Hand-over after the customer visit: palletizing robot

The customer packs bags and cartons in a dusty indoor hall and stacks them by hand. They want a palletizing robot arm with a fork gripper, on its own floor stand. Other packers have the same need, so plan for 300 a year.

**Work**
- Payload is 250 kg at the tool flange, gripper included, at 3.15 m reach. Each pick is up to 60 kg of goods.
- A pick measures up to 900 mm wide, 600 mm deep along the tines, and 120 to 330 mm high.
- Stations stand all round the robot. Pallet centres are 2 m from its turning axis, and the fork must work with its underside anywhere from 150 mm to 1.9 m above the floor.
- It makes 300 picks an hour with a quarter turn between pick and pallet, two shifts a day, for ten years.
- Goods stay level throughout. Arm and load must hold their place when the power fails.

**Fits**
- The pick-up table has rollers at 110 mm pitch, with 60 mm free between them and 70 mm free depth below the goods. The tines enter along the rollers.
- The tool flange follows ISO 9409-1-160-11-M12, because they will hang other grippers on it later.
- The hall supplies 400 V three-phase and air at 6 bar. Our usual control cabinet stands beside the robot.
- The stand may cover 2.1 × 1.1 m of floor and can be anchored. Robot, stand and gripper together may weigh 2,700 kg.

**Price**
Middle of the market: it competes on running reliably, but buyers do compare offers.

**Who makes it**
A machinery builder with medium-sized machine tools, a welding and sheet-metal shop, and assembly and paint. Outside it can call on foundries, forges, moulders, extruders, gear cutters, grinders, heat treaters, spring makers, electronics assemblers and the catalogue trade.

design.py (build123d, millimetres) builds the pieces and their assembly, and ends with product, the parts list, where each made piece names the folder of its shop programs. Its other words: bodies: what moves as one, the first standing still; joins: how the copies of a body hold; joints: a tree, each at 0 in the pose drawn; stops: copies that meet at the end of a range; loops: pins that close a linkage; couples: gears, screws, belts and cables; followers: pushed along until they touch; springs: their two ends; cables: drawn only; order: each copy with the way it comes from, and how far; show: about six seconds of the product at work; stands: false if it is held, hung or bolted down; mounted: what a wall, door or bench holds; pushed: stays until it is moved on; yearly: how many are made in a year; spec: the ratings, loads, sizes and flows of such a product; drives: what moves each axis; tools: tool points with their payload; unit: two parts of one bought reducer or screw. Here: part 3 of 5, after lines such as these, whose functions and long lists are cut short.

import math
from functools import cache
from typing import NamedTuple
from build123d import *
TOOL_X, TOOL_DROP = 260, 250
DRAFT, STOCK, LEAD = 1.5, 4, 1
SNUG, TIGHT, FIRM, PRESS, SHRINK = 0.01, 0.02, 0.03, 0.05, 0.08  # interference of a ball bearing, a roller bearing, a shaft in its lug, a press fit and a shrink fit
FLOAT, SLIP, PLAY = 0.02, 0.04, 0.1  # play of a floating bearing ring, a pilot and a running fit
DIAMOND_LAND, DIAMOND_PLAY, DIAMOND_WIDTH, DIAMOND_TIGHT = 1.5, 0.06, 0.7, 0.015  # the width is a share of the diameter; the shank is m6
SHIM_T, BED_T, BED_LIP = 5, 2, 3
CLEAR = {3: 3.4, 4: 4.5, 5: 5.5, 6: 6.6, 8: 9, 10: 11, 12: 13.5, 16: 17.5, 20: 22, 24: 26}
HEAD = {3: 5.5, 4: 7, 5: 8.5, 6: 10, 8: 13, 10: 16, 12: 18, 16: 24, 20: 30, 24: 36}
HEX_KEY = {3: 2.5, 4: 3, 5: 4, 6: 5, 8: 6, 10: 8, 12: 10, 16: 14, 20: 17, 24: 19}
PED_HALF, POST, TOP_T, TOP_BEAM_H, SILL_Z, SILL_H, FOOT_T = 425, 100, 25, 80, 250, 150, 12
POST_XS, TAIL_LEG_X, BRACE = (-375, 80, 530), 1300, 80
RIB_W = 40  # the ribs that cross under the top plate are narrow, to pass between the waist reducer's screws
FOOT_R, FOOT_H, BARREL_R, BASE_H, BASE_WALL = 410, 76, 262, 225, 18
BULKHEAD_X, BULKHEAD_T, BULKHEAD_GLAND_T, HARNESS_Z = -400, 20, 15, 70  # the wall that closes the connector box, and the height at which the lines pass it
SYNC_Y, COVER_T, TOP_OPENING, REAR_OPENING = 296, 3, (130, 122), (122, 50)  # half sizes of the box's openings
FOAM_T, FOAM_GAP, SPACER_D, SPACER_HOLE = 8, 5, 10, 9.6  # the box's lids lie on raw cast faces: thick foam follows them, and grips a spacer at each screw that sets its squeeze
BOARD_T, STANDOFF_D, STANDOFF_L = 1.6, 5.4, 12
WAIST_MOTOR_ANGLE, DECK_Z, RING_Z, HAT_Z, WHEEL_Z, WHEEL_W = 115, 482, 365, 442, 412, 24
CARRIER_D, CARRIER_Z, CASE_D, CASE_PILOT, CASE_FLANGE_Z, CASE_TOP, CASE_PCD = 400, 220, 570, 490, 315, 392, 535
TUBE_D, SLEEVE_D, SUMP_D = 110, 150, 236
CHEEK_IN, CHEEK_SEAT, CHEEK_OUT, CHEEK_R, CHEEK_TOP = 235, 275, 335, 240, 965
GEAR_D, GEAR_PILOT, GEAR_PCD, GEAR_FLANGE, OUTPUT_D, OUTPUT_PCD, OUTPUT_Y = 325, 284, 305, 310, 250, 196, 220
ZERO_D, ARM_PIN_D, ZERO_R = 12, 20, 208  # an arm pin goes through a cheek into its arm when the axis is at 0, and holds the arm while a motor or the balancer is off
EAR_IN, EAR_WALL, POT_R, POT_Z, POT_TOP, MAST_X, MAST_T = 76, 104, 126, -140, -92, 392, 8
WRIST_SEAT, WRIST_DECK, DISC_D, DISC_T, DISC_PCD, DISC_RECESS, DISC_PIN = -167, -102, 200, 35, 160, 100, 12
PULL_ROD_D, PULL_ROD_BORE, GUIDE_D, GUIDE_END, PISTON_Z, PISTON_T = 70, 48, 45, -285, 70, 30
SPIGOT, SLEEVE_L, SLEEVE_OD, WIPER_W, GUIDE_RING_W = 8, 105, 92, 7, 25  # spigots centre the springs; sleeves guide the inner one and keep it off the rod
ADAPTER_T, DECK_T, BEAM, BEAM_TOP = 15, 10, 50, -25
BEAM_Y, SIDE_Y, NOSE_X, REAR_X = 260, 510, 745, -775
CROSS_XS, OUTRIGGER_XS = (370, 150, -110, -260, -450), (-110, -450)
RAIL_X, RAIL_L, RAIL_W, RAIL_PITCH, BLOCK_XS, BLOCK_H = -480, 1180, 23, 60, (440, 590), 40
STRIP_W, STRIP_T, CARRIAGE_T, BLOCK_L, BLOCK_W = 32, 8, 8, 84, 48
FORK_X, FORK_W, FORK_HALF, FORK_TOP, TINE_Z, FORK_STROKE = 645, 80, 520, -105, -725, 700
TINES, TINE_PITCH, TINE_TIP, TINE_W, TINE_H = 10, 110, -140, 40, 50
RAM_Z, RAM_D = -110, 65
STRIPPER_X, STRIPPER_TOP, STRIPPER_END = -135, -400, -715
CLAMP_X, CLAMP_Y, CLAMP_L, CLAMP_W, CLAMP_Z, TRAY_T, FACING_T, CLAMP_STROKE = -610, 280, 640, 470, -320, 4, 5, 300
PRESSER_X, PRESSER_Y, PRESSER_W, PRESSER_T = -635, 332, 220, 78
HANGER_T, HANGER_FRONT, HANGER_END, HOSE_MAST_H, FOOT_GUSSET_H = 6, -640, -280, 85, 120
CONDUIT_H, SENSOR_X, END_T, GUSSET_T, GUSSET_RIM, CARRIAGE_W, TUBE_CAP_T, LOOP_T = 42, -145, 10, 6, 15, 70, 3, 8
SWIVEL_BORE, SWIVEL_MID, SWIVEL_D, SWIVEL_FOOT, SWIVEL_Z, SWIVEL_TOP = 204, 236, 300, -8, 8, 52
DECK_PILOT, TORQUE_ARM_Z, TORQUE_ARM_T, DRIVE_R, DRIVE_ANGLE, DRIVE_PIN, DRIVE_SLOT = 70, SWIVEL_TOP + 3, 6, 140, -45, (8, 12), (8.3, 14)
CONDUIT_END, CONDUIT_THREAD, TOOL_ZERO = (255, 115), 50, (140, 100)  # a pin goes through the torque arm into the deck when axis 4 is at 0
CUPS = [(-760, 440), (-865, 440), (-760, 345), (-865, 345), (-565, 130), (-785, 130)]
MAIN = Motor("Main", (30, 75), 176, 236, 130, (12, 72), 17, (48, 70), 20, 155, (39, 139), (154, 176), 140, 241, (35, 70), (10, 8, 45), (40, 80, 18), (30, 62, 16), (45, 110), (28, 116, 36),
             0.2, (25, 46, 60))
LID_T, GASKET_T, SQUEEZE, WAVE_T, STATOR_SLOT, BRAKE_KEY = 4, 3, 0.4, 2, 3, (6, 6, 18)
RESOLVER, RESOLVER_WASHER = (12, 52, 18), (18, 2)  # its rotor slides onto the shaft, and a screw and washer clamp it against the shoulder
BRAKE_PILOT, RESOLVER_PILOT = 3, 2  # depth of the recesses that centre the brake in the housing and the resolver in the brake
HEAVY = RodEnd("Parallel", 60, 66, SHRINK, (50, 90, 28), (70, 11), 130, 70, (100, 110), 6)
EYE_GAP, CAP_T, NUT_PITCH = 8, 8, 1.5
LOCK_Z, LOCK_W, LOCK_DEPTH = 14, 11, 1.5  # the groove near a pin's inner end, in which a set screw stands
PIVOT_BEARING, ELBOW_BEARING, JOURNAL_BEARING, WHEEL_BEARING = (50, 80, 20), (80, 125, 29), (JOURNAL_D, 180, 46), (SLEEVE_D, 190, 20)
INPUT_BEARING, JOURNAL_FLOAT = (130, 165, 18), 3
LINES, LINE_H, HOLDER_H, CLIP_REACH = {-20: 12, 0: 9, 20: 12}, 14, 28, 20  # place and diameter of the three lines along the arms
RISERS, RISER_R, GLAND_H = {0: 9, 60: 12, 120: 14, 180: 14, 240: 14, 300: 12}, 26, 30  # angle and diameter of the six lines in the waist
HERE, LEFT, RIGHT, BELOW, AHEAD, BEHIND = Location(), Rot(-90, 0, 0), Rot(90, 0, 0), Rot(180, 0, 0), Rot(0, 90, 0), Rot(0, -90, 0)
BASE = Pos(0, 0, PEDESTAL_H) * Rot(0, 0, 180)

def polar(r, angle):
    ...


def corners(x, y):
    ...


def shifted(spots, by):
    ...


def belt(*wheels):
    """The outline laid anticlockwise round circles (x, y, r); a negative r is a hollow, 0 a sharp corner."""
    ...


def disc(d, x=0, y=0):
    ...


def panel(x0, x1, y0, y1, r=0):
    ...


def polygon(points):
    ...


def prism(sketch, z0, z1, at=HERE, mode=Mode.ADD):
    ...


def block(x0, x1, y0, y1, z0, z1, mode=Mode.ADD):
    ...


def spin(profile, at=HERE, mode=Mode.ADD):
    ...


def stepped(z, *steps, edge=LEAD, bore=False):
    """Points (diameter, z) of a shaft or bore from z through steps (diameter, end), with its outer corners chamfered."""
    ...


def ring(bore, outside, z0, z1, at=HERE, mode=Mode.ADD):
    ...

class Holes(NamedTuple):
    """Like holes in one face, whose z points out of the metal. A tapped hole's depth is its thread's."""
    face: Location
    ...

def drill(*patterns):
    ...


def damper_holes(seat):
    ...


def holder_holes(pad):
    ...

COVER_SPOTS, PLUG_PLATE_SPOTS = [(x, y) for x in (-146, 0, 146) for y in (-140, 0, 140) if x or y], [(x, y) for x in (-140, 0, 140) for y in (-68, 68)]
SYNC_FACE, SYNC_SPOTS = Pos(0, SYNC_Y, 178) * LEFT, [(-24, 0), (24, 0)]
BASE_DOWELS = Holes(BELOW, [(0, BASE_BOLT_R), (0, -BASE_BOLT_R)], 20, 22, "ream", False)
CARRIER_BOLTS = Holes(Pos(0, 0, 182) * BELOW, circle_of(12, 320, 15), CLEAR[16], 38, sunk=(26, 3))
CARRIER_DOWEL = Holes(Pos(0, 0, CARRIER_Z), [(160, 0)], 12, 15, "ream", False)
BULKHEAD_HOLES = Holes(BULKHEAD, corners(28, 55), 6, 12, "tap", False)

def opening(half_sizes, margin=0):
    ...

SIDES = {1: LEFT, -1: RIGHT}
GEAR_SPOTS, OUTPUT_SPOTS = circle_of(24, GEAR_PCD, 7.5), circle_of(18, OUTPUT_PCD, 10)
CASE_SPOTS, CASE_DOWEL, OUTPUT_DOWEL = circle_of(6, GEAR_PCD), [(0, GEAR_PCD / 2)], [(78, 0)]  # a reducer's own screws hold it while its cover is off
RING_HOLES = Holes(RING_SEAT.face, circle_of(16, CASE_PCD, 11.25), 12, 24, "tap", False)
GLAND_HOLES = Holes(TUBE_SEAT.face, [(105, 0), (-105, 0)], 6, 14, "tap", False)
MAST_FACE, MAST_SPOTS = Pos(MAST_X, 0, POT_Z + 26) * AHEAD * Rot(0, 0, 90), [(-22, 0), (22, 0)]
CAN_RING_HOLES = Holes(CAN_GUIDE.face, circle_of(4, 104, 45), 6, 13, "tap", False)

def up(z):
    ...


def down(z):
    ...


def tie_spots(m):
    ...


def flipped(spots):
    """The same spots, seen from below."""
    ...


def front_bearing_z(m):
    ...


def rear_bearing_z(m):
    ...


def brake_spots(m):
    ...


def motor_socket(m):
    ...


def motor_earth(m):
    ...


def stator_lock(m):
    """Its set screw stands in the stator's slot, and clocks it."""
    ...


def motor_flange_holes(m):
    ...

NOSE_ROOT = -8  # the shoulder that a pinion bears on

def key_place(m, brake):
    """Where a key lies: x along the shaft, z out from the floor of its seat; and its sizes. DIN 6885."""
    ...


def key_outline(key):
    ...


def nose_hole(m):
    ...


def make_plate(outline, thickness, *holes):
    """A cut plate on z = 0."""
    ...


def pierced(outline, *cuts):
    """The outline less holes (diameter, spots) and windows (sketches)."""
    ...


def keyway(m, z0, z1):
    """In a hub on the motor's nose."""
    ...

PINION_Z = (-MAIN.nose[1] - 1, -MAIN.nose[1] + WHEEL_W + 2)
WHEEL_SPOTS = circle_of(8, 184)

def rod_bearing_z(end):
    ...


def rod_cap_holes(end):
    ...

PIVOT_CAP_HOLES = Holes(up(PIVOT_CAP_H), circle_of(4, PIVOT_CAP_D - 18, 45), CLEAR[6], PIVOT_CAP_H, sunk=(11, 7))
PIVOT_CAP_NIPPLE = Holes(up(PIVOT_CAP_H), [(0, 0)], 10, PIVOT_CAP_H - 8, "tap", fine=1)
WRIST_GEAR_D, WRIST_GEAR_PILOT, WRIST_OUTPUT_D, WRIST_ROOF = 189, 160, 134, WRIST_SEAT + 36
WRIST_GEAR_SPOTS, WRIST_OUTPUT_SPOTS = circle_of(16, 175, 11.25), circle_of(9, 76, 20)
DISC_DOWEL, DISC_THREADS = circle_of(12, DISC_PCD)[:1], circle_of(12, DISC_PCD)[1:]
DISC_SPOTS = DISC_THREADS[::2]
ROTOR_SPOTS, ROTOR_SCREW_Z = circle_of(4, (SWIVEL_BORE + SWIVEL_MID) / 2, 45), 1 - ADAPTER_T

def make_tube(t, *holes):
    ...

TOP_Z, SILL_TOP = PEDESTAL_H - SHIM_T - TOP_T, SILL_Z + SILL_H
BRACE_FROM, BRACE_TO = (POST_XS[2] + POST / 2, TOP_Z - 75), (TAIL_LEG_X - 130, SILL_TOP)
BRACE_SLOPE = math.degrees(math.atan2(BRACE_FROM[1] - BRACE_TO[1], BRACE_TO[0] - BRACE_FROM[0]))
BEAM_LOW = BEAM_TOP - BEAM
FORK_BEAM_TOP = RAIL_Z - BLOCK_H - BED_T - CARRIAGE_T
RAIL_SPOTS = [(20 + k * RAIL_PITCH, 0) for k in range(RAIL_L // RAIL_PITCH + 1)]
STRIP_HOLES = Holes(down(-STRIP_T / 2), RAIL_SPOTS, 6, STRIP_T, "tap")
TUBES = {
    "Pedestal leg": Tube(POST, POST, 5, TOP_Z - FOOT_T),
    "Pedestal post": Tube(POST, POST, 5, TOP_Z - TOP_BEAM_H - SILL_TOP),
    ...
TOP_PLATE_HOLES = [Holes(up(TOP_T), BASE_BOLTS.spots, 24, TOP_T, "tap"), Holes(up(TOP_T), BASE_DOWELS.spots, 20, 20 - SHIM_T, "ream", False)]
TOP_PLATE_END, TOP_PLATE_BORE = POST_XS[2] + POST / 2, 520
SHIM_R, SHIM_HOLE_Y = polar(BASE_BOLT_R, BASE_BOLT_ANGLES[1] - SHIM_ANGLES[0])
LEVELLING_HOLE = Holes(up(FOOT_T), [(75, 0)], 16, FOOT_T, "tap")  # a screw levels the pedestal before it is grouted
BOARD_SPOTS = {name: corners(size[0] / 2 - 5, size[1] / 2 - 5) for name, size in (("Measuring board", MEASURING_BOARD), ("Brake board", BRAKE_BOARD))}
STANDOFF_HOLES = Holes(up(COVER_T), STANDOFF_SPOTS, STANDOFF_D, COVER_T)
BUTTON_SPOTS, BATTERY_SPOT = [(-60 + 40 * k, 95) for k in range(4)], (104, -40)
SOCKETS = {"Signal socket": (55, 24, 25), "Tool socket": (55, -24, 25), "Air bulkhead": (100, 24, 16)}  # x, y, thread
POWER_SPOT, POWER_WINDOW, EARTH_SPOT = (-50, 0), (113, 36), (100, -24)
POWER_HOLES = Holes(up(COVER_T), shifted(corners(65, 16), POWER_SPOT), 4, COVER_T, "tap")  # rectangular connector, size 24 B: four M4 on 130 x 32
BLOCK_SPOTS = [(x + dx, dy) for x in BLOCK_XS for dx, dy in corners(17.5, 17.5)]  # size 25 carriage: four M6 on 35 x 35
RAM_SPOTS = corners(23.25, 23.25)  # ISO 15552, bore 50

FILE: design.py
PRESSER_SPOTS, PRESSER_FOOT = [(x, z) for x in (-725, -665) for z in range(-110, -261, -50)], corners(60, 20)
VALVE_X, VALVE_SPOTS, SHELF_T, ISLAND_HALF, ISLAND_PORT_Z = 260, [(0, -70), (0, 70)], 3, 85, BEAM_LOW + 17
MAST_BOX, MAST_CLAMP, BOX_SPOTS, CLAMP_SPOTS = (72, 265), (0, 310), [(0, 35), (0, -35)], [(33, 0), (-33, 0)]
SENSOR_SPOT = (45, -560)
SENSOR_HOLE = Holes(up(DECK_T), [SENSOR_SPOT], 16, DECK_T, "tap", fine=1.5)
DECK_DOWEL = Holes(up(DECK_T), DISC_DOWEL, DISC_PIN, DECK_T, "ream")
TORQUE_ARM_TOP, DRIVE_SPOT = TORQUE_ARM_Z + TORQUE_ARM_T, polar(DRIVE_R, DRIVE_ANGLE)
MAST_FOOT = TORQUE_ARM_TOP - TOOL_DROP - MAST_FACE.position.Z
HANGER_Y = PRESSER_Y + PRESSER_T / 2 + HANGER_T  # its outer face
NOSE_HOLES = Holes(up(END_T), corners(13, 13), 8, END_T, "tap")


def make_top_plate():
    return make_plate(pierced(panel(-PED_HALF, TOP_PLATE_END, -PED_HALF, PED_HALF, 8), disc(TOP_PLATE_BORE)), TOP_T, *TOP_PLATE_HOLES)


def shim_outline():
    return pierced(panel(-33, 33, -85, 85, 6), (CLEAR[24], [(0, SHIM_HOLE_Y), (0, -SHIM_HOLE_Y)]))


def make_seat_shim():
    return make_plate(shim_outline(), SHIM_T)


def make_rail_strip():
    return make_tube(TUBES["Rail strip"], STRIP_HOLES)


def make_foot_plate():
    return make_plate(pierced(panel(-100, 100, -100, 100, 12), (22, corners(75, 75)), disc(20)), FOOT_T, LEVELLING_HOLE)


def make_base_cover():
    return make_plate(pierced(panel(-163, 163, -152, 152, 14), (CLEAR[6], COVER_SPOTS + shifted(BOX_SPOTS, BATTERY_SPOT)), (16.5, BUTTON_SPOTS)), COVER_T, STANDOFF_HOLES)


def make_cover_gasket():  # closed-cell EPDM
    return make_plate(pierced(panel(-163, 163, -152, 152, 14), (SPACER_HOLE, COVER_SPOTS), opening(TOP_OPENING, 2)), FOAM_T)


def make_connector_plate():
    window = Pos(*POWER_SPOT) * panel(-POWER_WINDOW[0] / 2, POWER_WINDOW[0] / 2, -POWER_WINDOW[1] / 2, POWER_WINDOW[1] / 2, 2)
    return make_plate(pierced(panel(-155, 155, -80, 80, 14), window, (CLEAR[6], PLUG_PLATE_SPOTS + [EARTH_SPOT]), *[(d + 0.5, [(x, y)]) for x, y, d in SOCKETS.values()]), COVER_T, POWER_HOLES)


def make_plate_gasket():  # closed-cell EPDM
    return make_plate(pierced(panel(-155, 155, -80, 80, 14), (SPACER_HOLE, PLUG_PLATE_SPOTS), opening(REAR_OPENING, 2)), FOAM_T)


def make_calibration_plate():
    """Its notch is the zero mark of axis 1."""
    return make_plate(pierced(polygon([(-45, 22), (-45, -195), (-4, -195), (0, -187), (4, -195), (45, -195), (45, 22)]), (CLEAR[8], SYNC_SPOTS)), 6)


def make_clamp_ring():
    return make_plate(pierced(disc(126), disc(PULL_ROD_D + 3), (CLEAR[6], CAN_RING_HOLES.spots)), 6)


def make_conduit_mast():
    return make_plate(pierced(belt((-40, MAST_FOOT, 0), (40, MAST_FOOT, 0), (70, 150, -30), (84, 216, 8), (84, 328, 8), (-40, 328, 8)),
                              (CLEAR[8], MAST_SPOTS), (CLEAR[6], shifted(BOX_SPOTS, MAST_BOX) + shifted(CLAMP_SPOTS, MAST_CLAMP))), MAST_T)

def make_torque_arm():
    outline = belt((*DRIVE_SPOT, 16), (*CONDUIT_END, 42), (*TOOL_ZERO, 16), (0, 0, -SWIVEL_MID / 2 - 3))
    width, length = DRIVE_SLOT
    slot = belt(*[(*polar(DRIVE_R + end * (length - width) / 2, DRIVE_ANGLE), width / 2) for end in (-1, 1)])
    return make_plate(pierced(outline, slot, (CONDUIT_THREAD + 0.5, [CONDUIT_END]), (ZERO_D, [TOOL_ZERO])), TORQUE_ARM_T)


def make_deck_plate():
    windows = [panel(-50, 100, y - 42, y + 42, 40) for y in (180, -180)]
    holes = [(CLEAR[12], DISC_SPOTS), (ZERO_D, [TOOL_ZERO]), (HEAD[6] + 3, ROTOR_SPOTS)]
    return make_plate(pierced(panel(CROSS_XS[2] - 15, CROSS_XS[1] + 15, -BEAM_Y - 15, BEAM_Y + 15, 10), *holes, disc(DECK_PILOT), *windows), DECK_T, DECK_DOWEL)


def make_valve_shelf():
    return make_plate(pierced(panel(-100, 100, -90, 90, 6), (CLEAR[6], VALVE_SPOTS)), SHELF_T)


def make_nose_plate():
    return make_plate(panel(-BEAM / 2, BEAM / 2, -BEAM / 2, BEAM / 2, 4), END_T, NOSE_HOLES)


def make_end_plate():
    return make_plate(pierced(panel(-BEAM / 2, BEAM / 2, -180, BEAM_TOP, 4), (CLEAR[8], [(0, -160), *shifted(NOSE_HOLES.spots, (0, BEAM_TOP - BEAM / 2))])), END_T)


CARRIAGE_HOLES = Holes(up(CARRIAGE_T), BLOCK_SPOTS, CLEAR[6], CARRIAGE_T)
CARRIAGE_XS = (BLOCK_XS[0] - 45, FORK_X + FORK_W + GUSSET_RIM)


def make_carriage_plate():
    return make_plate(panel(*CARRIAGE_XS, -CARRIAGE_W / 2, CARRIAGE_W / 2), CARRIAGE_T, CARRIAGE_HOLES)


def make_carriage_gusset():
    """Reaches round the fork beam, and is welded to three of its walls."""
    (tail, nose), low = CARRIAGE_XS, -TUBES["Fork beam"].h
    return make_plate(polygon([(tail + 10, 0), (tail + 10, -12), (FORK_X - 10, low - GUSSET_RIM), (nose, low - GUSSET_RIM), (nose, 0),
                               (FORK_X + FORK_W, 0), (FORK_X + FORK_W, low), (FORK_X, low), (FORK_X, 0)]), GUSSET_T)


def make_foot_gusset():
    """Laps a fork post's inner face and reaches round the tine beam, so that the beam's twist goes into the post through three of its walls."""
    back, top, middle = FORK_X + FORK_W, TINE_Z + TUBES["Tine beam"].h, FORK_X + FORK_W / 2
    return make_plate(polygon([(FORK_X - 25, top), (FORK_X - 25, TINE_Z), (FORK_X, TINE_Z), (FORK_X, top), (back, top), (back, TINE_Z), (back + GUSSET_RIM, TINE_Z), (back + GUSSET_RIM, top),
                               (middle + 12, top + FOOT_GUSSET_H), (middle - 12, top + FOOT_GUSSET_H)]), GUSSET_T)


def make_lifting_loop():
    return make_plate(pierced(disc(70), disc(52), panel(-40, 40, -40, 0)), LOOP_T)


def make_rod_lug():
    return make_plate(pierced(panel(-40, 40, FORK_BEAM_TOP - 52, RAM_Z + 24, 10), (CLEAR[16], [(0, RAM_Z)])), DECK_T)


def make_cylinder_bracket():
    return make_plate(pierced(panel(-55, 55, RAM_Z - 42, BEAM_LOW, 0), (41, [(0, RAM_Z)]), (CLEAR[8], [(x, y + RAM_Z) for x, y in RAM_SPOTS])), DECK_T)


def make_cylinder_cradle():
    half = RAM_D / 2 + 0.5
    return make_plate(polygon([(-55, BEAM_LOW), (-55, RAM_Z - 50), (55, RAM_Z - 50), (55, BEAM_LOW), (half, BEAM_LOW), (half, RAM_Z - half), (-half, RAM_Z - half), (-half, BEAM_LOW)]), 6)


def make_clamp_hanger():
    """Spans from the rear beam to an outrigger."""
    rear, front = REAR_X + BEAM / 2, OUTRIGGER_XS[1] - BEAM / 2
    outline = belt((rear, BEAM_TOP, 0), (rear, HANGER_END, 0), (HANGER_FRONT, HANGER_END, 0), (HANGER_FRONT + 20, BEAM_LOW - 20, -20), (front, BEAM_LOW, 0), (front, BEAM_TOP, 0))
    return make_plate(pierced(outline, (CLEAR[8], PRESSER_SPOTS)), HANGER_T)


def make_hanger_rib():
    """Two make a channel of the hanger, and take the clamp's moment to the side beam."""
    reach = SIDE_Y - BEAM / 2 - HANGER_Y
    return make_plate(belt((0, BEAM_TOP, 0), (0, HANGER_END, 0), (22, HANGER_END, 0), (reach - 22, BEAM_LOW - 47, -40), (reach, BEAM_LOW, 0), (reach, BEAM_TOP, 0)), HANGER_T)


def make_post_gusset():
    return make_plate(polygon([(0, 0), (0, -90), (8, -90), (25, -10), (25, 0)]), 6)


def make_hose_mast():
    """The clamp's air lines are tied to it; it is low enough to pass under the upper arm."""
    return make_plate(pierced(belt((-32, 0, 0), (32, 0, 0), (0, HOSE_MAST_H - 10, 10)), (9, [(0, 35), (0, 65)])), MAST_T)


def make_sensor_tab():
    y, z = SENSOR_SPOT
    return make_plate(belt((15, z - 18, 0), (y + 12, z - 12, 6), (y + 12, z + 12, 6), (15, z + 18, 0)), DECK_T, SENSOR_HOLE)


def make_tube_cap():
    return make_plate(panel(-BEAM / 2, BEAM / 2, -BEAM / 2, BEAM / 2, 4), TUBE_CAP_T)


def make_leg_cap():
    return make_plate(panel(2 - POST / 2, POST / 2 - 2, 2 - POST / 2, POST / 2 - 2, 6), TUBE_CAP_T)


def make_tine_cap():
    """Closes and blunts a tine's bevelled tip.."""
    half = TINE_H / 2 / math.cos(math.radians(TUBES["Tine"].bevels[1])) - 1
    return make_plate(panel(-half, half, -TINE_W / 2, TINE_W / 2, 3), TUBE_CAP_T)


def make_post_cap():
    return make_plate(pierced(panel(-FORK_W / 2, FORK_W / 2, -20, 20, 4), disc(6)), TUBE_CAP_T)


def make_stripper_panel():
    return make_plate(pierced(panel(-SIDE_Y + BEAM / 2 + 3, SIDE_Y - BEAM / 2 - 3, STRIPPER_END + 10, STRIPPER_TOP - 10, 4), (22, [SENSOR_SPOT])), 1.5)


FACING_YS = (-117, 117)
TRAY_FOOT = [(PRESSER_X - CLAMP_X + x, PRESSER_Y - CLAMP_Y + y) for x, y in PRESSER_FOOT]
TRAY_CUPS = [(x - CLAMP_X, y - CLAMP_Y) for x, y in CUPS]
TRAY_LIP, TRAY_BEND = 32, 6


def tray_holes(side):
    return [Holes(up(TRAY_T), [(x, side * y) for x, y in spots], d, TRAY_T) for spots, d in ((TRAY_FOOT, CLEAR[8]), (TRAY_CUPS, CLEAR[10]))]


def make_clamp_tray(side):
    """A tray with its long edges folded up; side is 1 on the left and -1 on the right."""
    with BuildPart() as tray:
        with BuildSketch(Plane.YZ):
            add(panel(-CLAMP_W / 2, CLAMP_W / 2, 0, 60, TRAY_BEND + TRAY_T))
            add(panel(TRAY_T - CLAMP_W / 2, CLAMP_W / 2 - TRAY_T, TRAY_T, 70, TRAY_BEND), mode=Mode.SUBTRACT)
            add(panel(-CLAMP_W, CLAMP_W, TRAY_LIP, 80), mode=Mode.SUBTRACT)
        extrude(amount=CLAMP_L / 2, both=True)
        drill(*tray_holes(side))
    return tray.part


def make_facing(y):
    """The belt under one half of a tray, with room for screw heads and cups."""
    near = [(sx, sy - y) for sx, sy in TRAY_FOOT + TRAY_CUPS if abs(sy - y) < 100]
    return make_plate(pierced(panel(8 - CLAMP_L / 2, CLAMP_L / 2 - 8, -109, 109, 10), (22, near)), FACING_T)


def make_board(name, size):
    return make_plate(pierced(panel(-size[0] / 2, size[0] / 2, -size[1] / 2, size[1] / 2), (3.2, BOARD_SPOTS[name])), BOARD_T)


# ---------------------------------------------------------------- bought parts, to their catalogue sizes
def make_round(profile, *holes):
    with BuildPart() as part:
        spin(profile)
        if holes:
            drill(*holes)
    return part.part


def make_ring(bore, outside, z0, z1):
    return make_round([(bore, z0), (outside, z0), (outside, z1), (bore, z1)])


def make_bush(bore, outside, z0, z1):
    return make_round(stepped(z0, (outside, z1), edge=0.5) + stepped(z0, (bore, z1), edge=0.5, bore=True)[::-1])


def hexagon(across):
    with BuildSketch() as sketch:
        RegularPolygon(across / 2, 6, major_radius=False)
    return sketch.sketch


def make_cap_screw(d, length):
    with BuildPart() as screw:
        spin([(0, -length), (d - 1.2, -length), (d, 0.6 - length), (d, 0), (HEAD[d], 0), (HEAD[d], 0.9 * d), (HEAD[d] - 0.2 * d, d), (0, d)])
        prism(hexagon(HEX_KEY[d]), 0.45 * d, d, mode=Mode.SUBTRACT)
    return screw.part


def make_button_screw(d, length):
    head, high = 1.75 * d, 0.55 * d
    with BuildPart() as screw:
        spin([(0, -length), (d - 1.2, -length), (d, 0.6 - length), (d, 0), (head, 0), (head, 0.15 * high), (0.85 * head, 0.55 * high), (0.45 * head, high), (0, high)])
        prism(hexagon(HEX_KEY[d] - 1), 0.35 * high, high, mode=Mode.SUBTRACT)
    return screw.part


def make_shoulder_screw():
    """ISO 7379; its shoulder stands on z = 0."""
    d, length = DRIVE_PIN
    with BuildPart() as screw:
        spin([(0, -11), (4.8, -11), (6, -10.4), (6, 0), (d, 0), (d, length), (13, length), (13, length + 5), (12, length + 5.5), (0, length + 5.5)])
        prism(hexagon(4), length + 2, length + 5.5, mode=Mode.SUBTRACT)
    return screw.part


def make_set_screw(d, length):
    with BuildPart() as screw:
        spin([(0, -length), (d - 1.2, -length), (d, 0.6 - length), (d, 0), (0, 0)])
        prism(hexagon(d / 2), -0.6 * d, 0, mode=Mode.SUBTRACT)
    return screw.part


def make_nut(d, across, high):
    with BuildPart() as nut:
        prism(hexagon(across), 0, high)
        prism(disc(d), 0, high, mode=Mode.SUBTRACT)
    return nut.part


def make_insert_nut(d, across, high):
    """With a nylon ring in its collar."""
    with BuildPart() as nut:
        add(make_nut(d, across, high))
        spin([(d, high), (0.94 * across, high), (0.8 * across, high + 0.3 * d), (d, high + 0.3 * d)])
    return nut.part


def make_lock_nut(d, outside, high):
    with BuildPart() as nut:
        spin([(d, 0), (outside - 9, 0), (outside, 2.5), (outside, high), (d, high)])
        with PolarLocations(outside / 2, 4):
            Box(5, 6, 4 * high, mode=Mode.SUBTRACT)
    return nut.part


def make_dowel(d, length):
    return make_round([(0, 0), (0.8 * d, 0), (d, 0.1 * d), (d, length - 0.1 * d), (0.8 * d, length), (0, length)])


def make_diamond_pin(holes, length):
    """Its round shank is pressed into one of these holes; its head is relieved along x."""
    d, head, land = holes.d + DIAMOND_TIGHT, holes.d - DIAMOND_PLAY, DIAMOND_LAND / 2
    flank = [(land, -head / 2), (DIAMOND_WIDTH * holes.d / 2, 0), (land, head / 2)]
    with BuildPart() as pin:
        spin([(0, holes.depth), (head, holes.depth), (head, length - LEAD), (head - 2 * LEAD, length), (0, length)])
        prism(polygon(flank + [(-x, y) for x, y in flank[::-1]]), holes.depth, length, mode=Mode.INTERSECT)
        spin([(0, 0), (d - 2 * LEAD, 0), (d, LEAD), (d, holes.depth), (0, holes.depth)])
    return pin.part


def make_key(key):
    return make_plate(key_outline(key), key[1])


def make_o_ring(bore, cord):
    with BuildPart() as seal:
        Torus((bore + cord) / 2, cord / 2)
    return seal.part


def make_lip_seal(d, outside, width):
    """Its back lies on z = 0, and its lip opens toward +z."""
    return make_round([(d, 0), (outside + PRESS, 0), (outside + PRESS, width), (outside - 3, width), (outside - 3, 2), (d + 4, 2), (d + 4, width - 2), (d, width - 2)])


def raceway(d, z0, z1, outer):
    """Points (diameter, z) of the faces on which the two parts of a bought unit run."""
    play, third = 0.04 * outer, (z1 - z0) / 3
    return [(d + play, z0), (d + play, z0 + third - play / 2), (d + 4 + play, z0 + third - play / 2), (d + 4 + play, z1 - third + play / 2), (d + play, z1 - third + play / 2), (d + play, z1)]


def make_race(size, outer):
    """One ring of a bearing; its rollers are drawn as a rib on the inner ring."""
    d, outside, width = size
    return make_round(stepped(0, (outside if outer else d, width), edge={ELBOW_BEARING: 1.5, HEAVY.bearing: 1}.get(size, 0.6), bore=not outer) + raceway((d + outside) / 2 - 2, 0, width, outer)[::-1])


def make_stator(m):
    """Laminations with their slot and their winding heads."""
    z0, z1 = m.stack
    air, head = m.rotor[1] + 1.5, m.bore - 12
    mouth = max(m.front[1] + 22, air + 6)  # the front winding head clears the bearing's hub and the rotor
    with BuildPart() as stator:
        spin([(air, z0), (mouth, z0), (mouth, z0 - 12), (head, z0 - 12), (head, z0), (m.bore + m.shrink, z0), (m.bore + m.shrink, z1), (head, z1), (head, z1 + 12),
              (air + 6, z1 + 12), (air + 6, z1), (air, z1)])
        block(-3.05, 3.05, -m.bore, STATOR_SLOT - m.bore / 2, z0, z1, Mode.SUBTRACT)
    return stator.part


def make_brake_body(m):
    _, outside, length = m.brake
    with BuildPart() as brake:
        spin([(outside - 32, 0), (outside, 0), (outside, length), (RESOLVER[1] + SLIP, length), (RESOLVER[1] + SLIP, length - RESOLVER_PILOT),
              (m.brake[0] + 13, length - RESOLVER_PILOT), (m.brake[0] + 13, 8.2), (outside - 32, 8.2)])
        drill(Holes(up(length), brake_spots(m), CLEAR[6], length), resolver_holes(m))
    return brake.part


def make_brake_disc(m):
    d, outside, length = m.brake
    with BuildPart() as disc_and_hub:
        spin([(d, 1), (outside - 33, 1), (outside - 33, 8), (d + 12, 8), (d + 12, length - 2), (d, length - 2)])
        block(0, d / 2 + BRAKE_KEY[1] / 2 - 0.2, -BRAKE_KEY[0] / 2, BRAKE_KEY[0] / 2, 0, length, Mode.SUBTRACT)
    return disc_and_hub.part


RESOLVER_SPOTS = [(0, 31), (0, -31)]


def resolver_holes(m):
    return Holes(up(m.brake[2]), RESOLVER_SPOTS, 4, 9, "tap", False)


def make_resolver_stator():
    with BuildPart() as stator:
        prism(disc(RESOLVER[1]), 0, RESOLVER[2])
        ring(RESOLVER[1] - 8, RESOLVER[1], 0.5 - RESOLVER_PILOT, 0)
        prism(belt(*[(*spot, 6) for spot in RESOLVER_SPOTS]), 0, 3)
        drill(Holes(up(RESOLVER[2]), [(0, 0)], 33, RESOLVER[2]), Holes(up(3), RESOLVER_SPOTS, CLEAR[4], 3))
    return stator.part


def make_input_gear(m, outside, length):
    """The reducer's pinion, on the motor's nose; its teeth aren't drawn."""
    with BuildPart() as gear:
        spin([(m.nose[0], NOSE_ROOT), (outside, NOSE_ROOT), (outside, -length), (CLEAR[nose_hole(m).d], -length), (CLEAR[nose_hole(m).d], -m.nose[1] - 1), (m.nose[0], -m.nose[1] - 1)])
        keyway(m, -m.nose[1] - 1, NOSE_ROOT)
    return gear.part


def o_ring_groove(d, z):
    """For a cord of 3 on a spigot."""
    ring(d - 4.8, d + 4, z - 2, z + 2, mode=Mode.SUBTRACT)


def make_gear_case(bore, body, flange, pilot, zs, grooves, *holes):
    """A cycloidal reducer's pin ring: a spigot, a flange and a spigot."""
    with BuildPart() as case:
        spin(stepped(zs[0], (body - SLIP, zs[1]), (flange, zs[2]), (pilot - SLIP, zs[3])) + raceway(bore - SLIP, zs[0], zs[3], True)[::-1])
        for d, z in grooves:
            o_ring_groove(d, z)
        drill(*holes)
    return case.part


WAIST_CASE_HOLES = Holes(down(CASE_FLANGE_Z), RING_HOLES.spots, CLEAR[12], RING_Z - CASE_FLANGE_Z)
WAIST_CARRIER_HOLES = Holes(down(CARRIER_Z), CARRIER_BOLTS.spots, 16, 32, "tap", False)
WAIST_INPUT_HOLES = Holes(up(WHEEL_Z), WHEEL_SPOTS, 8, 14, "tap")
ARM_CASE_HOLES = Holes(up(GEAR_FLANGE), GEAR_SPOTS, CLEAR[12], GEAR_FLANGE - CHEEK_SEAT)
ARM_CARRIER_HOLES = Holes(up(337), OUTPUT_SPOTS, CLEAR[16], 337 - OUTPUT_Y, sunk=(26, 17))
ARM_CASE_SCREWS = Holes(up(GEAR_FLANGE), CASE_SPOTS, CLEAR[10], GEAR_FLANGE - CHEEK_SEAT, sunk=(17, 11))
WRIST_CASE_HOLES = Holes(down(WRIST_SEAT - 20), WRIST_GEAR_SPOTS, CLEAR[8], 20)
WRIST_CARRIER_HOLES = Holes(down(DISC_T - 4 - TOOL_DROP), WRIST_OUTPUT_SPOTS, 12, 22, "tap", False)
WAIST_CASE_ZS, ARM_CASE_ZS = (BASE_H + 8, CASE_FLANGE_Z, RING_Z, CASE_TOP), (CHEEK_IN - 3, CHEEK_SEAT, GEAR_FLANGE, 332)
WRIST_CASE_ZS = (WRIST_SEAT - 45, WRIST_SEAT - 20, WRIST_SEAT, WRIST_SEAT + 20)
WAIST_GROOVE, ARM_GROOVES, WRIST_GROOVE = (CASE_PILOT, 380), ((GEAR_PILOT, 262), (GEAR_PILOT, 322)), (WRIST_GEAR_PILOT, WRIST_SEAT + 10)


def make_fitting(d, body, length, shank):
    """A socket, plug or bulkhead: a hexagon on z = 0, a barrel above it and a thread below."""
    with BuildPart() as fitting:
        prism(hexagon(d + 4), 0, 6)
        spin([(0, -shank), (d, -shank), (d, 1), (body, 6), (body, length), (0, length)])
        if length > 12:
            prism(disc(body - 6), length - 10, length, mode=Mode.SUBTRACT)
            block(-1.5, 1.5, body / 2 - 5, body / 2 - 2, length - 10, length)
    return fitting.part


def make_socket_plug():
    with BuildPart() as plug:
        spin([(0, -8), (10, -8), (10, 0), (14, 0), (14, 3), (0, 3)])
        prism(hexagon(5), -2, 3, mode=Mode.SUBTRACT)
    return plug.part


def make_box(x, y, z, *holes):
    return make_plate(panel(-x / 2, x / 2, -y / 2, y / 2, 3), z, *holes)


ROTOR_HOLES, STATOR_HOLES = Holes(down(SWIVEL_FOOT), ROTOR_SPOTS, 6, 12, "tap", False), Holes(up(SWIVEL_TOP), [DRIVE_SPOT], 6, 13, "tap", False)
RAIL_HOLES = Holes(down(-22), RAIL_SPOTS, 7, 22, sunk=(11, 9))
BLOCK_HOLES = Holes(down(-BLOCK_H), corners(17.5, 17.5), 6, 8, "tap", False)
RAM_FRONT, RAM_L = CROSS_XS[3] - DECK_T / 2, 106 + FORK_STROKE
RAM_HOLES = Holes(HERE, RAM_SPOTS, 8, 16, "tap", False)
PRESSER_END = CLAMP_Z + TRAY_T + 18
PRESSER_TOP = PRESSER_END + CLAMP_STROKE + 82
PRESSER_HOLES = [Holes(Pos(0, side * PRESSER_T / 2, 0) * way, [(x - PRESSER_X, -side * z) for x, z in PRESSER_SPOTS], 8, 16, "tap", False) for side, way in SIDES.items()]
PRESSER_FOOT_HOLES = Holes(down(CLAMP_Z + TRAY_T), PRESSER_FOOT, 8, 16, "tap")
VALVE_HOLES = Holes(BELOW, VALVE_SPOTS, 6, 12, "tap", False)
BOX_HOLES = Holes(BELOW, BOX_SPOTS, 6, 12, "tap", False)
MAST_CLAMP_HOLES = Holes(BELOW, CLAMP_SPOTS, 6, 12, "tap", False)
SWITCH, RAM_SWITCH_ZS, PRESSER_SWITCH_ZS = (6, 30, 5), (-63, -51 - FORK_STROKE), (PRESSER_TOP - 37, PRESSER_TOP - 37 - CLAMP_STROKE)


def make_rail():
    with BuildPart() as rail:
        prism(polygon([(-11.5, 0), (-11.5, -7), (-8.5, -10), (-8.5, -14), (-11.5, -17), (-11.5, -22), (11.5, -22), (11.5, -17), (8.5, -14), (8.5, -10), (11.5, -7), (11.5, 0)]),
              0, RAIL_L, AHEAD * Rot(0, 0, 90))
        drill(RAIL_HOLES)
    return rail.part


def make_rail_bed():
    """Its lips copy the rail's flanks, and keep it in line."""
    with BuildPart() as bed:
        block(0, RAIL_L, -STRIP_W / 2, STRIP_W / 2, -BED_LIP, BED_T)
        block(0, RAIL_L, -RAIL_W / 2, RAIL_W / 2, -BED_LIP, 0, Mode.SUBTRACT)
        drill(Holes(up(BED_T), RAIL_SPOTS, CLEAR[6], BED_T))
    return bed.part


def make_carriage_bed():
    return make_box(BLOCK_L, BLOCK_W, BED_T, Holes(up(BED_T), BLOCK_HOLES.spots, CLEAR[6], BED_T))


def make_carriage():
    with BuildPart() as carriage:
        block(-BLOCK_L / 2, BLOCK_L / 2, -BLOCK_W / 2, BLOCK_W / 2, -BLOCK_H, -5.5)
        prism(polygon([(-11.55, 0), (-11.55, -7), (-8.55, -10.05), (-8.55, -13.95), (-11.55, -17), (-11.55, -22.05), (11.55, -22.05), (11.55, -17), (8.55, -13.95), (8.55, -10.05), (11.55, -7), (11.55, 0)]),
              -50, 50, AHEAD * Rot(0, 0, 90), Mode.SUBTRACT)
        drill(BLOCK_HOLES)
    return carriage.part


def switch_place(z):
    """In the slot along the fork cylinder's side."""
    return Pos(0, -RAM_D / 2 + SWITCH[2], z) * RIGHT


def make_ram_barrel():
    """z runs along the rod, from the front face."""
    with BuildPart() as barrel:
        prism(panel(-RAM_D / 2, RAM_D / 2, -RAM_D / 2, RAM_D / 2, 7), -RAM_L, 0)
        prism(disc(40), 0, 28)
        prism(disc(50), 28 - RAM_L, -48, mode=Mode.SUBTRACT)
        prism(disc(20.1), -48, 28, mode=Mode.SUBTRACT)
        prism(panel(-SWITCH[0] / 2, SWITCH[0] / 2, -RAM_L + 30, -30), 0, 6, switch_place(0), Mode.SUBTRACT)
        drill(RAM_HOLES)
    return barrel.part


def make_ram_rod():
    """Piston, extended rod and self-aligning coupling, drawn fully out."""
    lug = FORK_X + FORK_W - RAM_FRONT
    return make_round([(0, -78), (49.9, -78), (49.9, -48), (20, -48), (20, lug - 62), (38, lug - 62), (38, lug - 12), (26, lug - 12), (26, lug), (16, lug), (16, lug + 30), (0, lug + 30)])


def presser_switch_place(z):
    return Pos(PRESSER_W / 2 - SWITCH[2], 0, z) * AHEAD * Rot(0, 0, 90)


def make_presser_body():
    with BuildPart() as body:
        prism(panel(-PRESSER_W / 2, PRESSER_W / 2, -PRESSER_T / 2, PRESSER_T / 2, 6), PRESSER_END, PRESSER_TOP)
        prism(disc(50), PRESSER_END + 30, PRESSER_TOP - 20, mode=Mode.SUBTRACT)
        drill(Holes(down(PRESSER_END), [(0, 0)], 20.1, 30), Holes(up(PRESSER_TOP), [(-72, 0), (72, 0)], 25.1, PRESSER_TOP - PRESSER_END), *PRESSER_HOLES)
        prism(panel(-SWITCH[0] / 2, SWITCH[0] / 2, PRESSER_END + 10, PRESSER_TOP - 10), 0, 6, presser_switch_place(0), Mode.SUBTRACT)
    return body.part


def make_presser_slide():
    """Tool plate, two guide rods and the piston, drawn raised."""
    piston = PRESSER_END + 30 + CLAMP_STROKE
    with BuildPart() as slide:
        prism(panel(-PRESSER_W / 2 + 5, PRESSER_W / 2 - 5, -32, 32, 6), CLAMP_Z + TRAY_T, PRESSER_END - 2)
        for x in (-72, 72):
            prism(disc(25, x), PRESSER_END - 2, PRESSER_TOP - 2)
        spin([(0, PRESSER_END - 2), (20, PRESSER_END - 2), (20, piston), (49.9, piston), (49.9, PRESSER_TOP - 20), (0, PRESSER_TOP - 20)])
        drill(PRESSER_FOOT_HOLES)
    return slide.part


def make_suction_cup():
    return make_round([(4, 18), (10, 18), (10, 0), (18, 0), (18, -7), (30, -8), (50, -13), (32, -18), (52, -27), (48, -27), (26, -18), (40, -13), (4, -9)])


def make_valve_island():
    with BuildPart() as island:
        block(-55, 55, -ISLAND_HALF, ISLAND_HALF, 0, 32)
        with GridLocations(1, 28, 1, 4), Locations((0, -22, 32)):
            Box(100, 25, 34, align=(Align.CENTER, Align.CENTER, Align.MIN))
        prism(disc(42, 0, 60), 32, 66)
        prism(disc(28, 38, 60), 32, 60)  # the clamps' own regulator
        drill(VALVE_HOLES)
    return island.part


def make_conduit_clamp():
    with BuildPart() as clamp:
        block(-42, 42, -22, 22, 0, 16)
        ring(46, 64, -60, 35, Pos(0, 0, CONDUIT_H) * LEFT)
        ring(46, 78, 12, 35, Pos(0, 0, CONDUIT_H) * LEFT)
        ring(46, 78, -60, -37, Pos(0, 0, CONDUIT_H) * LEFT)
        drill(MAST_CLAMP_HOLES)
    return clamp.part


def make_waist_case():
    return make_gear_case(CARRIER_D, 500, CASE_D, CASE_PILOT, WAIST_CASE_ZS, [WAIST_GROOVE], WAIST_CASE_HOLES)


def make_waist_carrier():
    """Its face has a recess, by which the oil reaches the drain."""
    groove = [(SUMP_D + 14 + d, CARRIER_Z + z) for d, z in ((0, 0), (0, 2.4), (8, 2.4), (8, 0))]
    bore, outside, width = INPUT_BEARING
    seat = stepped(CARRIER_Z + 5, (bore, CASE_TOP - width - 3), (outside - 13, CASE_TOP - width), (outside + FLOAT, CASE_TOP), edge=0.5, bore=True)
    return make_round([(SUMP_D, CARRIER_Z + 5), (SUMP_D, CARRIER_Z), *groove, (CARRIER_D - SLIP, CARRIER_Z), *raceway(CARRIER_D - SLIP, WAIST_CASE_ZS[0], CASE_TOP, False), *seat[::-1]],
                      WAIST_CARRIER_HOLES, Holes(down(CARRIER_Z), CARRIER_DOWEL.spots, 12, 18, "ream", False))


def make_waist_input():
    """It stands on a bearing in the carrier, and is steadied by one in the frame."""
    top, (bore, _, width) = HAT_Z + WHEEL_BEARING[2], INPUT_BEARING
    outside = stepped(300, (bore - 2, CASE_TOP - width), (bore + TIGHT, CASE_TOP), (bore + 10, WHEEL_Z - 14), (206, WHEEL_Z), (SLEEVE_D + TIGHT, top), edge=0.5)
    return make_round([(TUBE_D + 8, 300), *outside, (TUBE_D + 8, top)], WAIST_INPUT_HOLES)


def make_arm_case():
    return make_gear_case(OUTPUT_D, GEAR_PILOT, GEAR_D, GEAR_PILOT, ARM_CASE_ZS, ARM_GROOVES, ARM_CASE_HOLES, ARM_CASE_SCREWS,
                          Holes(down(CHEEK_SEAT), flipped(CASE_DOWEL), 10, 17, "ream", False))


def make_arm_carrier():
    return make_round([(0, OUTPUT_Y), (OUTPUT_D - SLIP, OUTPUT_Y), *raceway(OUTPUT_D - SLIP, ARM_CASE_ZS[0], ARM_CASE_ZS[3], False),
                       (OUTPUT_D - 10, 337), (57, 337), (57, OUTPUT_Y + 20), (0, OUTPUT_Y + 20)], ARM_CARRIER_HOLES, Holes(down(OUTPUT_Y), OUTPUT_DOWEL, 12, 8, "ream", False))


def make_wrist_case():
    return make_gear_case(WRIST_OUTPUT_D, WRIST_GEAR_PILOT, WRIST_GEAR_D, WRIST_GEAR_PILOT, WRIST_CASE_ZS, [WRIST_GROOVE], WRIST_CASE_HOLES)


def make_wrist_carrier():
    face = DISC_T - 4 - TOOL_DROP
    return make_round([(0, face), (WRIST_OUTPUT_D - SLIP, face), *raceway(WRIST_OUTPUT_D - SLIP, WRIST_CASE_ZS[0], WRIST_CASE_ZS[3], False),
                       (WRIST_OUTPUT_D - 10, WRIST_ROOF - 4), (38, WRIST_ROOF - 4), (38, face + 20), (0, face + 20)], WRIST_CARRIER_HOLES)


def make_cable_holder():
    with BuildPart() as holder:
        prism(panel(-10, 10, -30, 30, 3), 0, HOLDER_H)
        drill(holder_holes(up(HOLDER_H))._replace(d=CLEAR[5], depth=HOLDER_H, kind="drill", through=True),
              *[Holes(Pos(10, y, LINE_H) * AHEAD, [(0, 0)], d + 0.4, 20) for y, d in LINES.items()])
    return holder.part


def make_waist_gland():
    """A hood over the cable tube, which turns with the frame and grips the six lines."""
    with BuildPart() as gland:
        prism(belt(*[(*spot, 12) for spot in GLAND_HOLES.spots]), 0, 6)
        prism(disc(TUBE_D + 30), 0, GLAND_H)
        prism(disc(TUBE_D + 8), 0, 14, mode=Mode.SUBTRACT)
        drill(Holes(up(6), GLAND_HOLES.spots, CLEAR[6], 6), *[Holes(up(GLAND_H), [polar(RISER_R, angle)], d + 0.4, GLAND_H) for angle, d in RISERS.items()])
    return gland.part


def make_bulkhead_gland():
    """Seals the connector box, and takes the pull of the six lines."""
    return make_plate(pierced(panel(-45, 45, -65, 65, 8), (CLEAR[6], BULKHEAD_HOLES.spots), *[(d + 0.4, [polar(RISER_R, -angle)]) for angle, d in RISERS.items()]), BULKHEAD_GLAND_T)


def make_cable_clip():
    with BuildPart() as clip:
        block(-10, 10, -20, 8, 0, 6)
        ring(14.4, 22, -10, 10, Pos(0, -CLIP_REACH, 11) * AHEAD)
        prism(disc(14.4), -10, 10, Pos(0, -CLIP_REACH, 11) * AHEAD, Mode.SUBTRACT)
        drill(Holes(up(6), [(0, 0)], CLEAR[6], 6))
    return clip.part


def make_damper(size):
    """Its screws hold the steel plate under the polyurethane."""
    length, width, high = size
    return make_box(length, width, high, damper_holes(up(high))._replace(d=CLEAR[8], depth=high, kind="drill", through=True, sunk=(15, high - 6)))


def make_grease_nipple():
    with BuildPart() as nipple:
        prism(hexagon(11), 0, 4)
        spin([(0, -6), (10, -6), (10, 0), (8, 4), (4.8, 7), (6.5, 9), (4, 11.5), (0, 11.5)])
    return nipple.part


def make_power_socket():
    with BuildPart() as socket:
        prism(panel(-70, 70, -21.5, 21.5, 4), 0, 5)
        prism(panel(-60, 60, -21.5, 21.5, 4), 5, 29)
        prism(panel(-55, 55, -17, 17, 2), -16, 0)
        prism(panel(-56, 56, -17.5, 17.5, 2), 14, 29, mode=Mode.SUBTRACT)
        block(-58, -52, -3, 3, 14, 29)
        drill(Holes(up(5), shifted(POWER_HOLES.spots, (-POWER_SPOT[0], -POWER_SPOT[1])), CLEAR[4], 5))
    return socket.part


def make_conduit_fitting():
    with BuildPart() as fitting:
        prism(hexagon(CONDUIT_THREAD + 5), 0, 8)
        spin([(0, -12), (CONDUIT_THREAD, -12), (CONDUIT_THREAD, 1), (54, 8), (54, 30), (0, 30)])
        spin([(0, -12), (42, -12), (42, 4), (45.4, 4), (45.4, 30), (0, 30)], mode=Mode.SUBTRACT)
    return fitting.part


def make_swivel_rotor():
    return make_round([(SWIVEL_MID, SWIVEL_FOOT), *raceway(SWIVEL_MID, SWIVEL_Z, SWIVEL_TOP - 1, False), *stepped(SWIVEL_FOOT, (SWIVEL_BORE, SWIVEL_TOP - 1), bore=True)[::-1]], ROTOR_HOLES)


def make_swivel_stator():
    return make_round([*stepped(SWIVEL_Z, (SWIVEL_D, SWIVEL_TOP), edge=2), (SWIVEL_MID + 0.04, SWIVEL_TOP), *raceway(SWIVEL_MID, SWIVEL_Z, SWIVEL_TOP - 1, True)[::-1]], STATOR_HOLES)

def make_guide_ring():
    """With a hole for the grease."""
    with BuildPart() as bush:
        add(make_bush(PULL_ROD_D, PULL_ROD_D + 10 + PRESS, 0, GUIDE_RING_W))
        drill(Holes(Pos(0, -PULL_ROD_D / 2 - 5, GUIDE_RING_W / 2) * RIGHT, [(0, 0)], 5, 6))
    return bush.part


def make_buffer():
    return make_round([(0, -20), (8, -20), (8, 0), (25, 0), (25, 14), (18, 20), (0, 20)])


# ---------------------------------------------------------------- where each copy goes, in the order of assembly
PLACES, BODIES, JOINS, ORDER = {}, {"base": []}, [], []


def way(frame, x=0, y=0, z=1):
    return tuple((frame * Pos(x, y, z)).position - frame.position)


def at(frame, x=0, y=0, z=0):
    return tuple((frame * Pos(x, y, z)).position)


def copy(piece, body, place, **joins):
    """One more copy of a piece on a body; joins: press="Shaft-1", weld=[...]."""
    PLACES.setdefault(piece, []).append(place)
    name = f"{piece}-{len(PLACES[piece])}"
    BODIES.setdefault(body, []).append(name)
    JOINS.extend([name, other, how] for how, others in joins.items() for other in ([others] if isinstance(others, str) else others))
    return name


def put(steps, names, frame=None, travel=100, **more):
    """A step: the copies come from where the frame's z points."""
    steps.append({"put": [names] if isinstance(names, str) else list(names), **({"from": way(frame), "travel": travel} if frame else {}), **more})
    return names


def fit(steps, piece, body, place, travel=100, frame=None, **joins):
    return put(steps, copy(piece, body, place, **joins), frame or place, travel)


def aside(steps, name, parts, frame=None, travel=100, **more):
    steps.append({"group": name, "steps": parts})
    put(steps, "@" + name, frame, travel, **more)


def screws(steps, size, body, places, kind="Screw", path=None):
    names = [copy(f"{kind} {size}", body, place) for place in places]
    return put(steps, names, path=path) if path else put(steps, names, places[0], int(size.split("x")[1]) + 4)


def on(frame, spots):
    return [frame * Pos(x, y) for x, y in spots]


def seats(frame, holes):
    return [frame * place for place in holes.places]


def bearing(steps, kind, place, shaft, housing, frame=None, travel=80):
    """shaft, housing: (body, the copy that the ring is pressed to, or None)."""
    rings = [copy(f"{kind} {part}", body, place, **({"press": mate} if mate else {})) for part, (body, mate) in (("inner", shaft), ("outer", housing))]
    return put(steps, rings, frame or place, travel)


def lying(frame, origin, along, top):
    return frame * Location(Plane(origin=origin, x_dir=along, z_dir=top))


X, Y, Z = Vector(1, 0, 0), Vector(0, 1, 0), Vector(0, 0, 1)
MOTORS = {}


def motor(axis, m, place, body, phase=0):
    """The steps that build the motor of an axis, with its pinion."""
    rotor, turned, steps, spindle, front = f"rotor {axis}", place * Rot(0, 0, phase), [], [], []
    ahead, back = place * BELOW, m.wall[1] + m.brake[2]
    housing = put(steps, copy(f"{m.name} motor housing", body, place))
    stator = fit(steps, f"{m.name} stator", body, place, 130, ahead, press=housing)
    fit(steps, "Set screw M6x10", body, place * stator_lock(m).face * up(10 - STATOR_SLOT - (m.side - m.bore) / 2), 20)
    fit(steps, f"{m.name} wave spring", body, place * up(m.wall[1] - 4 - WAVE_T), 170, ahead)
    shaft = put(spindle, copy(f"{m.name} motor shaft", rotor, turned))
    magnets = fit(spindle, f"{m.name} rotor", rotor, turned, 200, press=shaft)
    bearing(spindle, f"{m.name} rear bearing", place * up(rear_bearing_z(m)), (rotor, shaft), (body, None))
    _, front_ring = bearing(spindle, f"{m.name} front bearing", place * up(front_bearing_z(m)), (rotor, shaft), (body, None), ahead, 110)
    fit(spindle, "Brake key", rotor, turned * key_place(m, True)[0], 10, press=shaft)
    aside(steps, f"spindle {axis}", spindle, ahead, 220)
    flange = put(front, copy(f"{m.name} motor flange", body, place, press=front_ring))
    fit(front, f"{m.name} shaft seal", body, place * down(3), 15, ahead, press=flange)
    fit(front, f"{m.name} motor O-ring", body, place * up(-3.2), 10, ahead)
    aside(steps, f"flange {axis}", front, ahead, 110)
    screws(steps, "M6x25", body, seats(place, motor_flange_holes(m)[1]))
    screws(steps, "M4x8", body, seats(place, motor_earth(m)))
    put(steps, [copy(f"{m.name} brake body", body, place * up(m.wall[1])), copy(f"{m.name} brake disc", rotor, turned * up(m.wall[1]), press=shaft)], place, 80)
    screws(steps, f"M6x{m.brake[2] + 14 if m is MAIN else 40}", body, on(place * up(back), brake_spots(m)))
    put(steps, [copy("Resolver stator", body, place * up(back)), copy("Resolver rotor", rotor, turned * up(back))], place, 50)
    fit(steps, "Resolver washer", rotor, turned * up(back + RESOLVER[2]), 20)
    screws(steps, "M5x16", rotor, [turned * up(back + RESOLVER[2] + RESOLVER_WASHER[1])])
    screws(steps, "M4x10", body, on(place * up(back + 3), RESOLVER_SPOTS))
    fit(steps, f"{m.name} motor socket", body, place * motor_socket(m) * up(-3), 15)
    fit(steps, f"{m.name} lid gasket", body, place * up(m.end - SQUEEZE / 2), 10)
    fit(steps, f"{m.name} motor lid", body, place * up(m.end + GASKET_T - SQUEEZE), 20)
    screws(steps, "M6x16", body, on(place * up(m.end + GASKET_T - SQUEEZE + LID_T), tie_spots(m)))
    fit(steps, f"{m.name} key", rotor, turned * key_place(m, False)[0], 12, press=shaft)
    if axis == 1:
        pinion = fit(steps, "Waist pinion", rotor, turned, 70, ahead)
        fit(steps, "Pinion washer", rotor, place * down(PINION_Z[0]), 10)
        screws(steps, "M10x25", rotor, [place * down(PINION_Z[0] - 4)])
    else:
        pinion = fit(steps, "Arm input gear" if m is MAIN else "Wrist input gear", rotor, turned, 70, ahead)
        screws(steps, "M10x45" if m is MAIN else "M6x40", rotor, [place * down(-95 if m is MAIN else -70)])
    MOTORS[axis] = {"place": place, "body": body, "by": [stator, magnets], "pinion": pinion, "socket": place * motor_socket(m) * up(m.socket[2] - 3)}
    return steps


def rod(end, tube, body, first, second):
    """Two eyes welded to a tube, between the faces that carry their pins."""
    middles = [(face * up(EYE_GAP + end.width / 2)).position for face in (first, second)]
    along, steps = (middles[1] - middles[0]).normalized(), []
    length = lying(HERE, middles[0] + along * end.neck[1], along, along.cross(Vector(way(first))))
    bar = put(steps, copy(tube, body, length))
    eyes = [lying(HERE, middle, along * sign, way(face)) for middle, sign, face in zip(middles, (1, -1), (first, second))]
    names = [fit(steps, f"{end.name} eye", body, eye, 20, eye * BEHIND, weld=bar) for eye in eyes]
    return steps, list(zip(names, eyes))


def rod_pivot(steps, end, face, host, body, pin, eye):
    """Bearing, lock nut and cap of an eye that hangs on its pin."""
    name, place = eye
    bearing(steps, f"{end.name} bearing", face * up(rod_bearing_z(end)), (host, pin), (body, name), travel=60)
    fit(steps, f"Lock nut M{end.bearing[0]}", host, face * up(rod_bearing_z(end) + end.bearing[2]), 25)
    fit(steps, f"{end.name} cap", body, place * up(end.width / 2), 25)
    screws(steps, f"M{end.screw}x16", body, seats(place * up(end.width / 2), rod_cap_holes(end)))


def pivot_cap(steps, face, shaft_body, body):
    """Lock nut and cap over a pivot bearing."""
    fit(steps, "Lock nut M50", shaft_body, face * up(-10), 25)
    fit(steps, "Pivot cap", body, face, 20)
    screws(steps, "M6x20", body, seats(face, PIVOT_CAP_HOLES))
    fit(steps, "Grease nipple", body, face * PIVOT_CAP_NIPPLE.face, 10)


def lock_screw(steps, body, frame, holes):
    fit(steps, "Set screw M10x20", body, frame * holes.face * up(22 - holes.depth - LOCK_DEPTH), holes.depth + 4)


def locked_pin(steps, end, body, frame, holes, host):
    """Pressed in to its collar, and kept there by a set screw in its groove."""
    seat, lock = holes
    name = fit(steps, f"{end.name} pin", body, frame * seat.face, end.depth + 10, press=host)
    lock_screw(steps, body, frame, lock)
    return name


def cable_holder(steps, body, frame, holes, travel):
    fit(steps, "Cable holder", body, frame * holes.face, travel)
    screws(steps, "M5x40", body, on(frame * holes.face * up(HOLDER_H), holes.spots))


def damper(steps, piece, body, frame, holes):
    fit(steps, piece, body, frame * holes.face, 10)
    screws(steps, "M8x16", body, on(frame * holes.face * up(6), holes.spots))


def foam_gasket(steps, piece, face, spots):
    fit(steps, piece, "base", face * up((FOAM_GAP - FOAM_T) / 2), 10)
    put(steps, [copy("Lid spacer", "base", place) for place in on(face, spots)], face, 15)


def dowel(steps, size, body, frame, holes, host):
    """Pressed to the floor of its hole, by a keyed punch that sets its lands across the line to the spigot's axis."""
    x, y = holes.spots[0]
    fit(steps, f"Dowel {size}", body, seats(frame, holes)[0] * up(-holes.depth) * Rot(0, 0, math.degrees(math.atan2(y, x))), holes.depth + 5, press=host)


# Pedestal: MIG welded and stress-relieved; its top is then measured at the four seats, and each shim ground to bring them into one plane within 0.1
pedestal, feet = [], []
ROW_YS = (POST / 2 - PED_HALF, PED_HALF - POST / 2)
legs = {}
for y in ROW_YS:
    side_frame, inward = [], (LEFT if y < 0 else RIGHT)
    for x, piece in ((POST_XS[0], "Pedestal leg"), (POST_XS[2], "Pedestal leg"), (TAIL_LEG_X, "Tail leg")):
        legs[x, y] = copy(piece, "base", lying(HERE, (x, y, FOOT_T), Z, Y))
    front, rear, tail = (legs[x, y] for x in (POST_XS[0], POST_XS[2], TAIL_LEG_X))
    put(side_frame, rear)
    sill = fit(side_frame, "Side sill", "base", Pos(POST_XS[0] + POST / 2, y, SILL_Z + SILL_H / 2), 120, inward, weld=[front, rear])
    put(side_frame, front, BEHIND, 30)
    post = fit(side_frame, "Pedestal post", "base", lying(HERE, (POST_XS[1], y, SILL_TOP), Z, Y), 120, inward, weld=sill)
    legs["top", y] = fit(side_frame, "Top side beam", "base", Pos(POST_XS[0] + POST / 2, y, TOP_Z - TOP_BEAM_H / 2), 120, inward, weld=[front, rear, post])
    tail_sill = fit(side_frame, "Tail sill", "base", Pos(POST_XS[2] + POST / 2, y, SILL_Z + SILL_H / 2), 120, inward, weld=[rear, tail])
    put(side_frame, tail, AHEAD, 30)
    fit(side_frame, "Brace", "base", Pos(BRACE_FROM[0], y, BRACE_FROM[1]) * Rot(0, BRACE_SLOPE, 0), 120, inward, weld=[rear, tail_sill])
    fit(side_frame, "Leg cap", "base", Pos(TAIL_LEG_X, y, SILL_TOP), 20, weld=tail)
    for x in (POST_XS[0], POST_XS[2], TAIL_LEG_X):
        feet.append(Pos(x, y, 0) * Rot(0, 0, math.copysign(90, y)))
        fit(side_frame, "Foot plate", "base", feet[-1], 20, BELOW, weld=legs[x, y])
    if y < 0:
        aside(pedestal, "near side", side_frame)
        ties = [(x, z, piece) for x in (POST_XS[0], POST_XS[2]) for z, piece in ((SILL_Z + SILL_H / 2, "Cross sill"), (TOP_Z - TOP_BEAM_H / 2, "Top cross beam"))]
        ties.append((TAIL_LEG_X, SILL_Z + SILL_H / 2, "Cross sill"))
        tie_names = [fit(pedestal, piece, "base", lying(HERE, (x, POST - PED_HALF, z), Y, Z), 30, LEFT, weld=legs[x, y]) for x, z, piece in ties]
        fit(pedestal, "Pedestal post", "base", lying(HERE, (POST_XS[0], 0, SILL_TOP), Z, Y), 120, BEHIND, weld=tie_names[:2])
    else:
        aside(pedestal, "far side", side_frame, LEFT, 60)
        JOINS.extend([name, legs[x, y], "weld"] for name, (x, _, _) in zip(tie_names, ties))
RIB_Z = TOP_Z - TOP_BEAM_H / 2
long_rib = fit(pedestal, "Long rib", "base", Pos(POST_XS[0] + POST / 2, 0, RIB_Z), 90, weld=[tie_names[1], tie_names[3]])
ribs = [fit(pedestal, "Cross rib", "base", lying(HERE, (POST_XS[1], side * RIB_W / 2, RIB_Z), Y * side, Z), 90, weld=[long_rib, legs["top", y]]) for side, y in zip((-1, 1), ROW_YS)]
top_plate = fit(pedestal, "Top plate", "base", up(TOP_Z), 30, weld=[legs["top", y] for y in ROW_YS] + [tie_names[1], tie_names[3], long_rib, *ribs])
aside(ORDER, "pedestal", pedestal)
screws(ORDER, "M16x40", "base", [foot * Pos(*LEVELLING_HOLE.spots[0], 40) for foot in feet], "Set screw")
put(ORDER, [copy("Dowel 20x40", "base", BASE * Pos(x, y, -20), press=top_plate) for x, y in BASE_DOWELS.spots], HERE, 30)
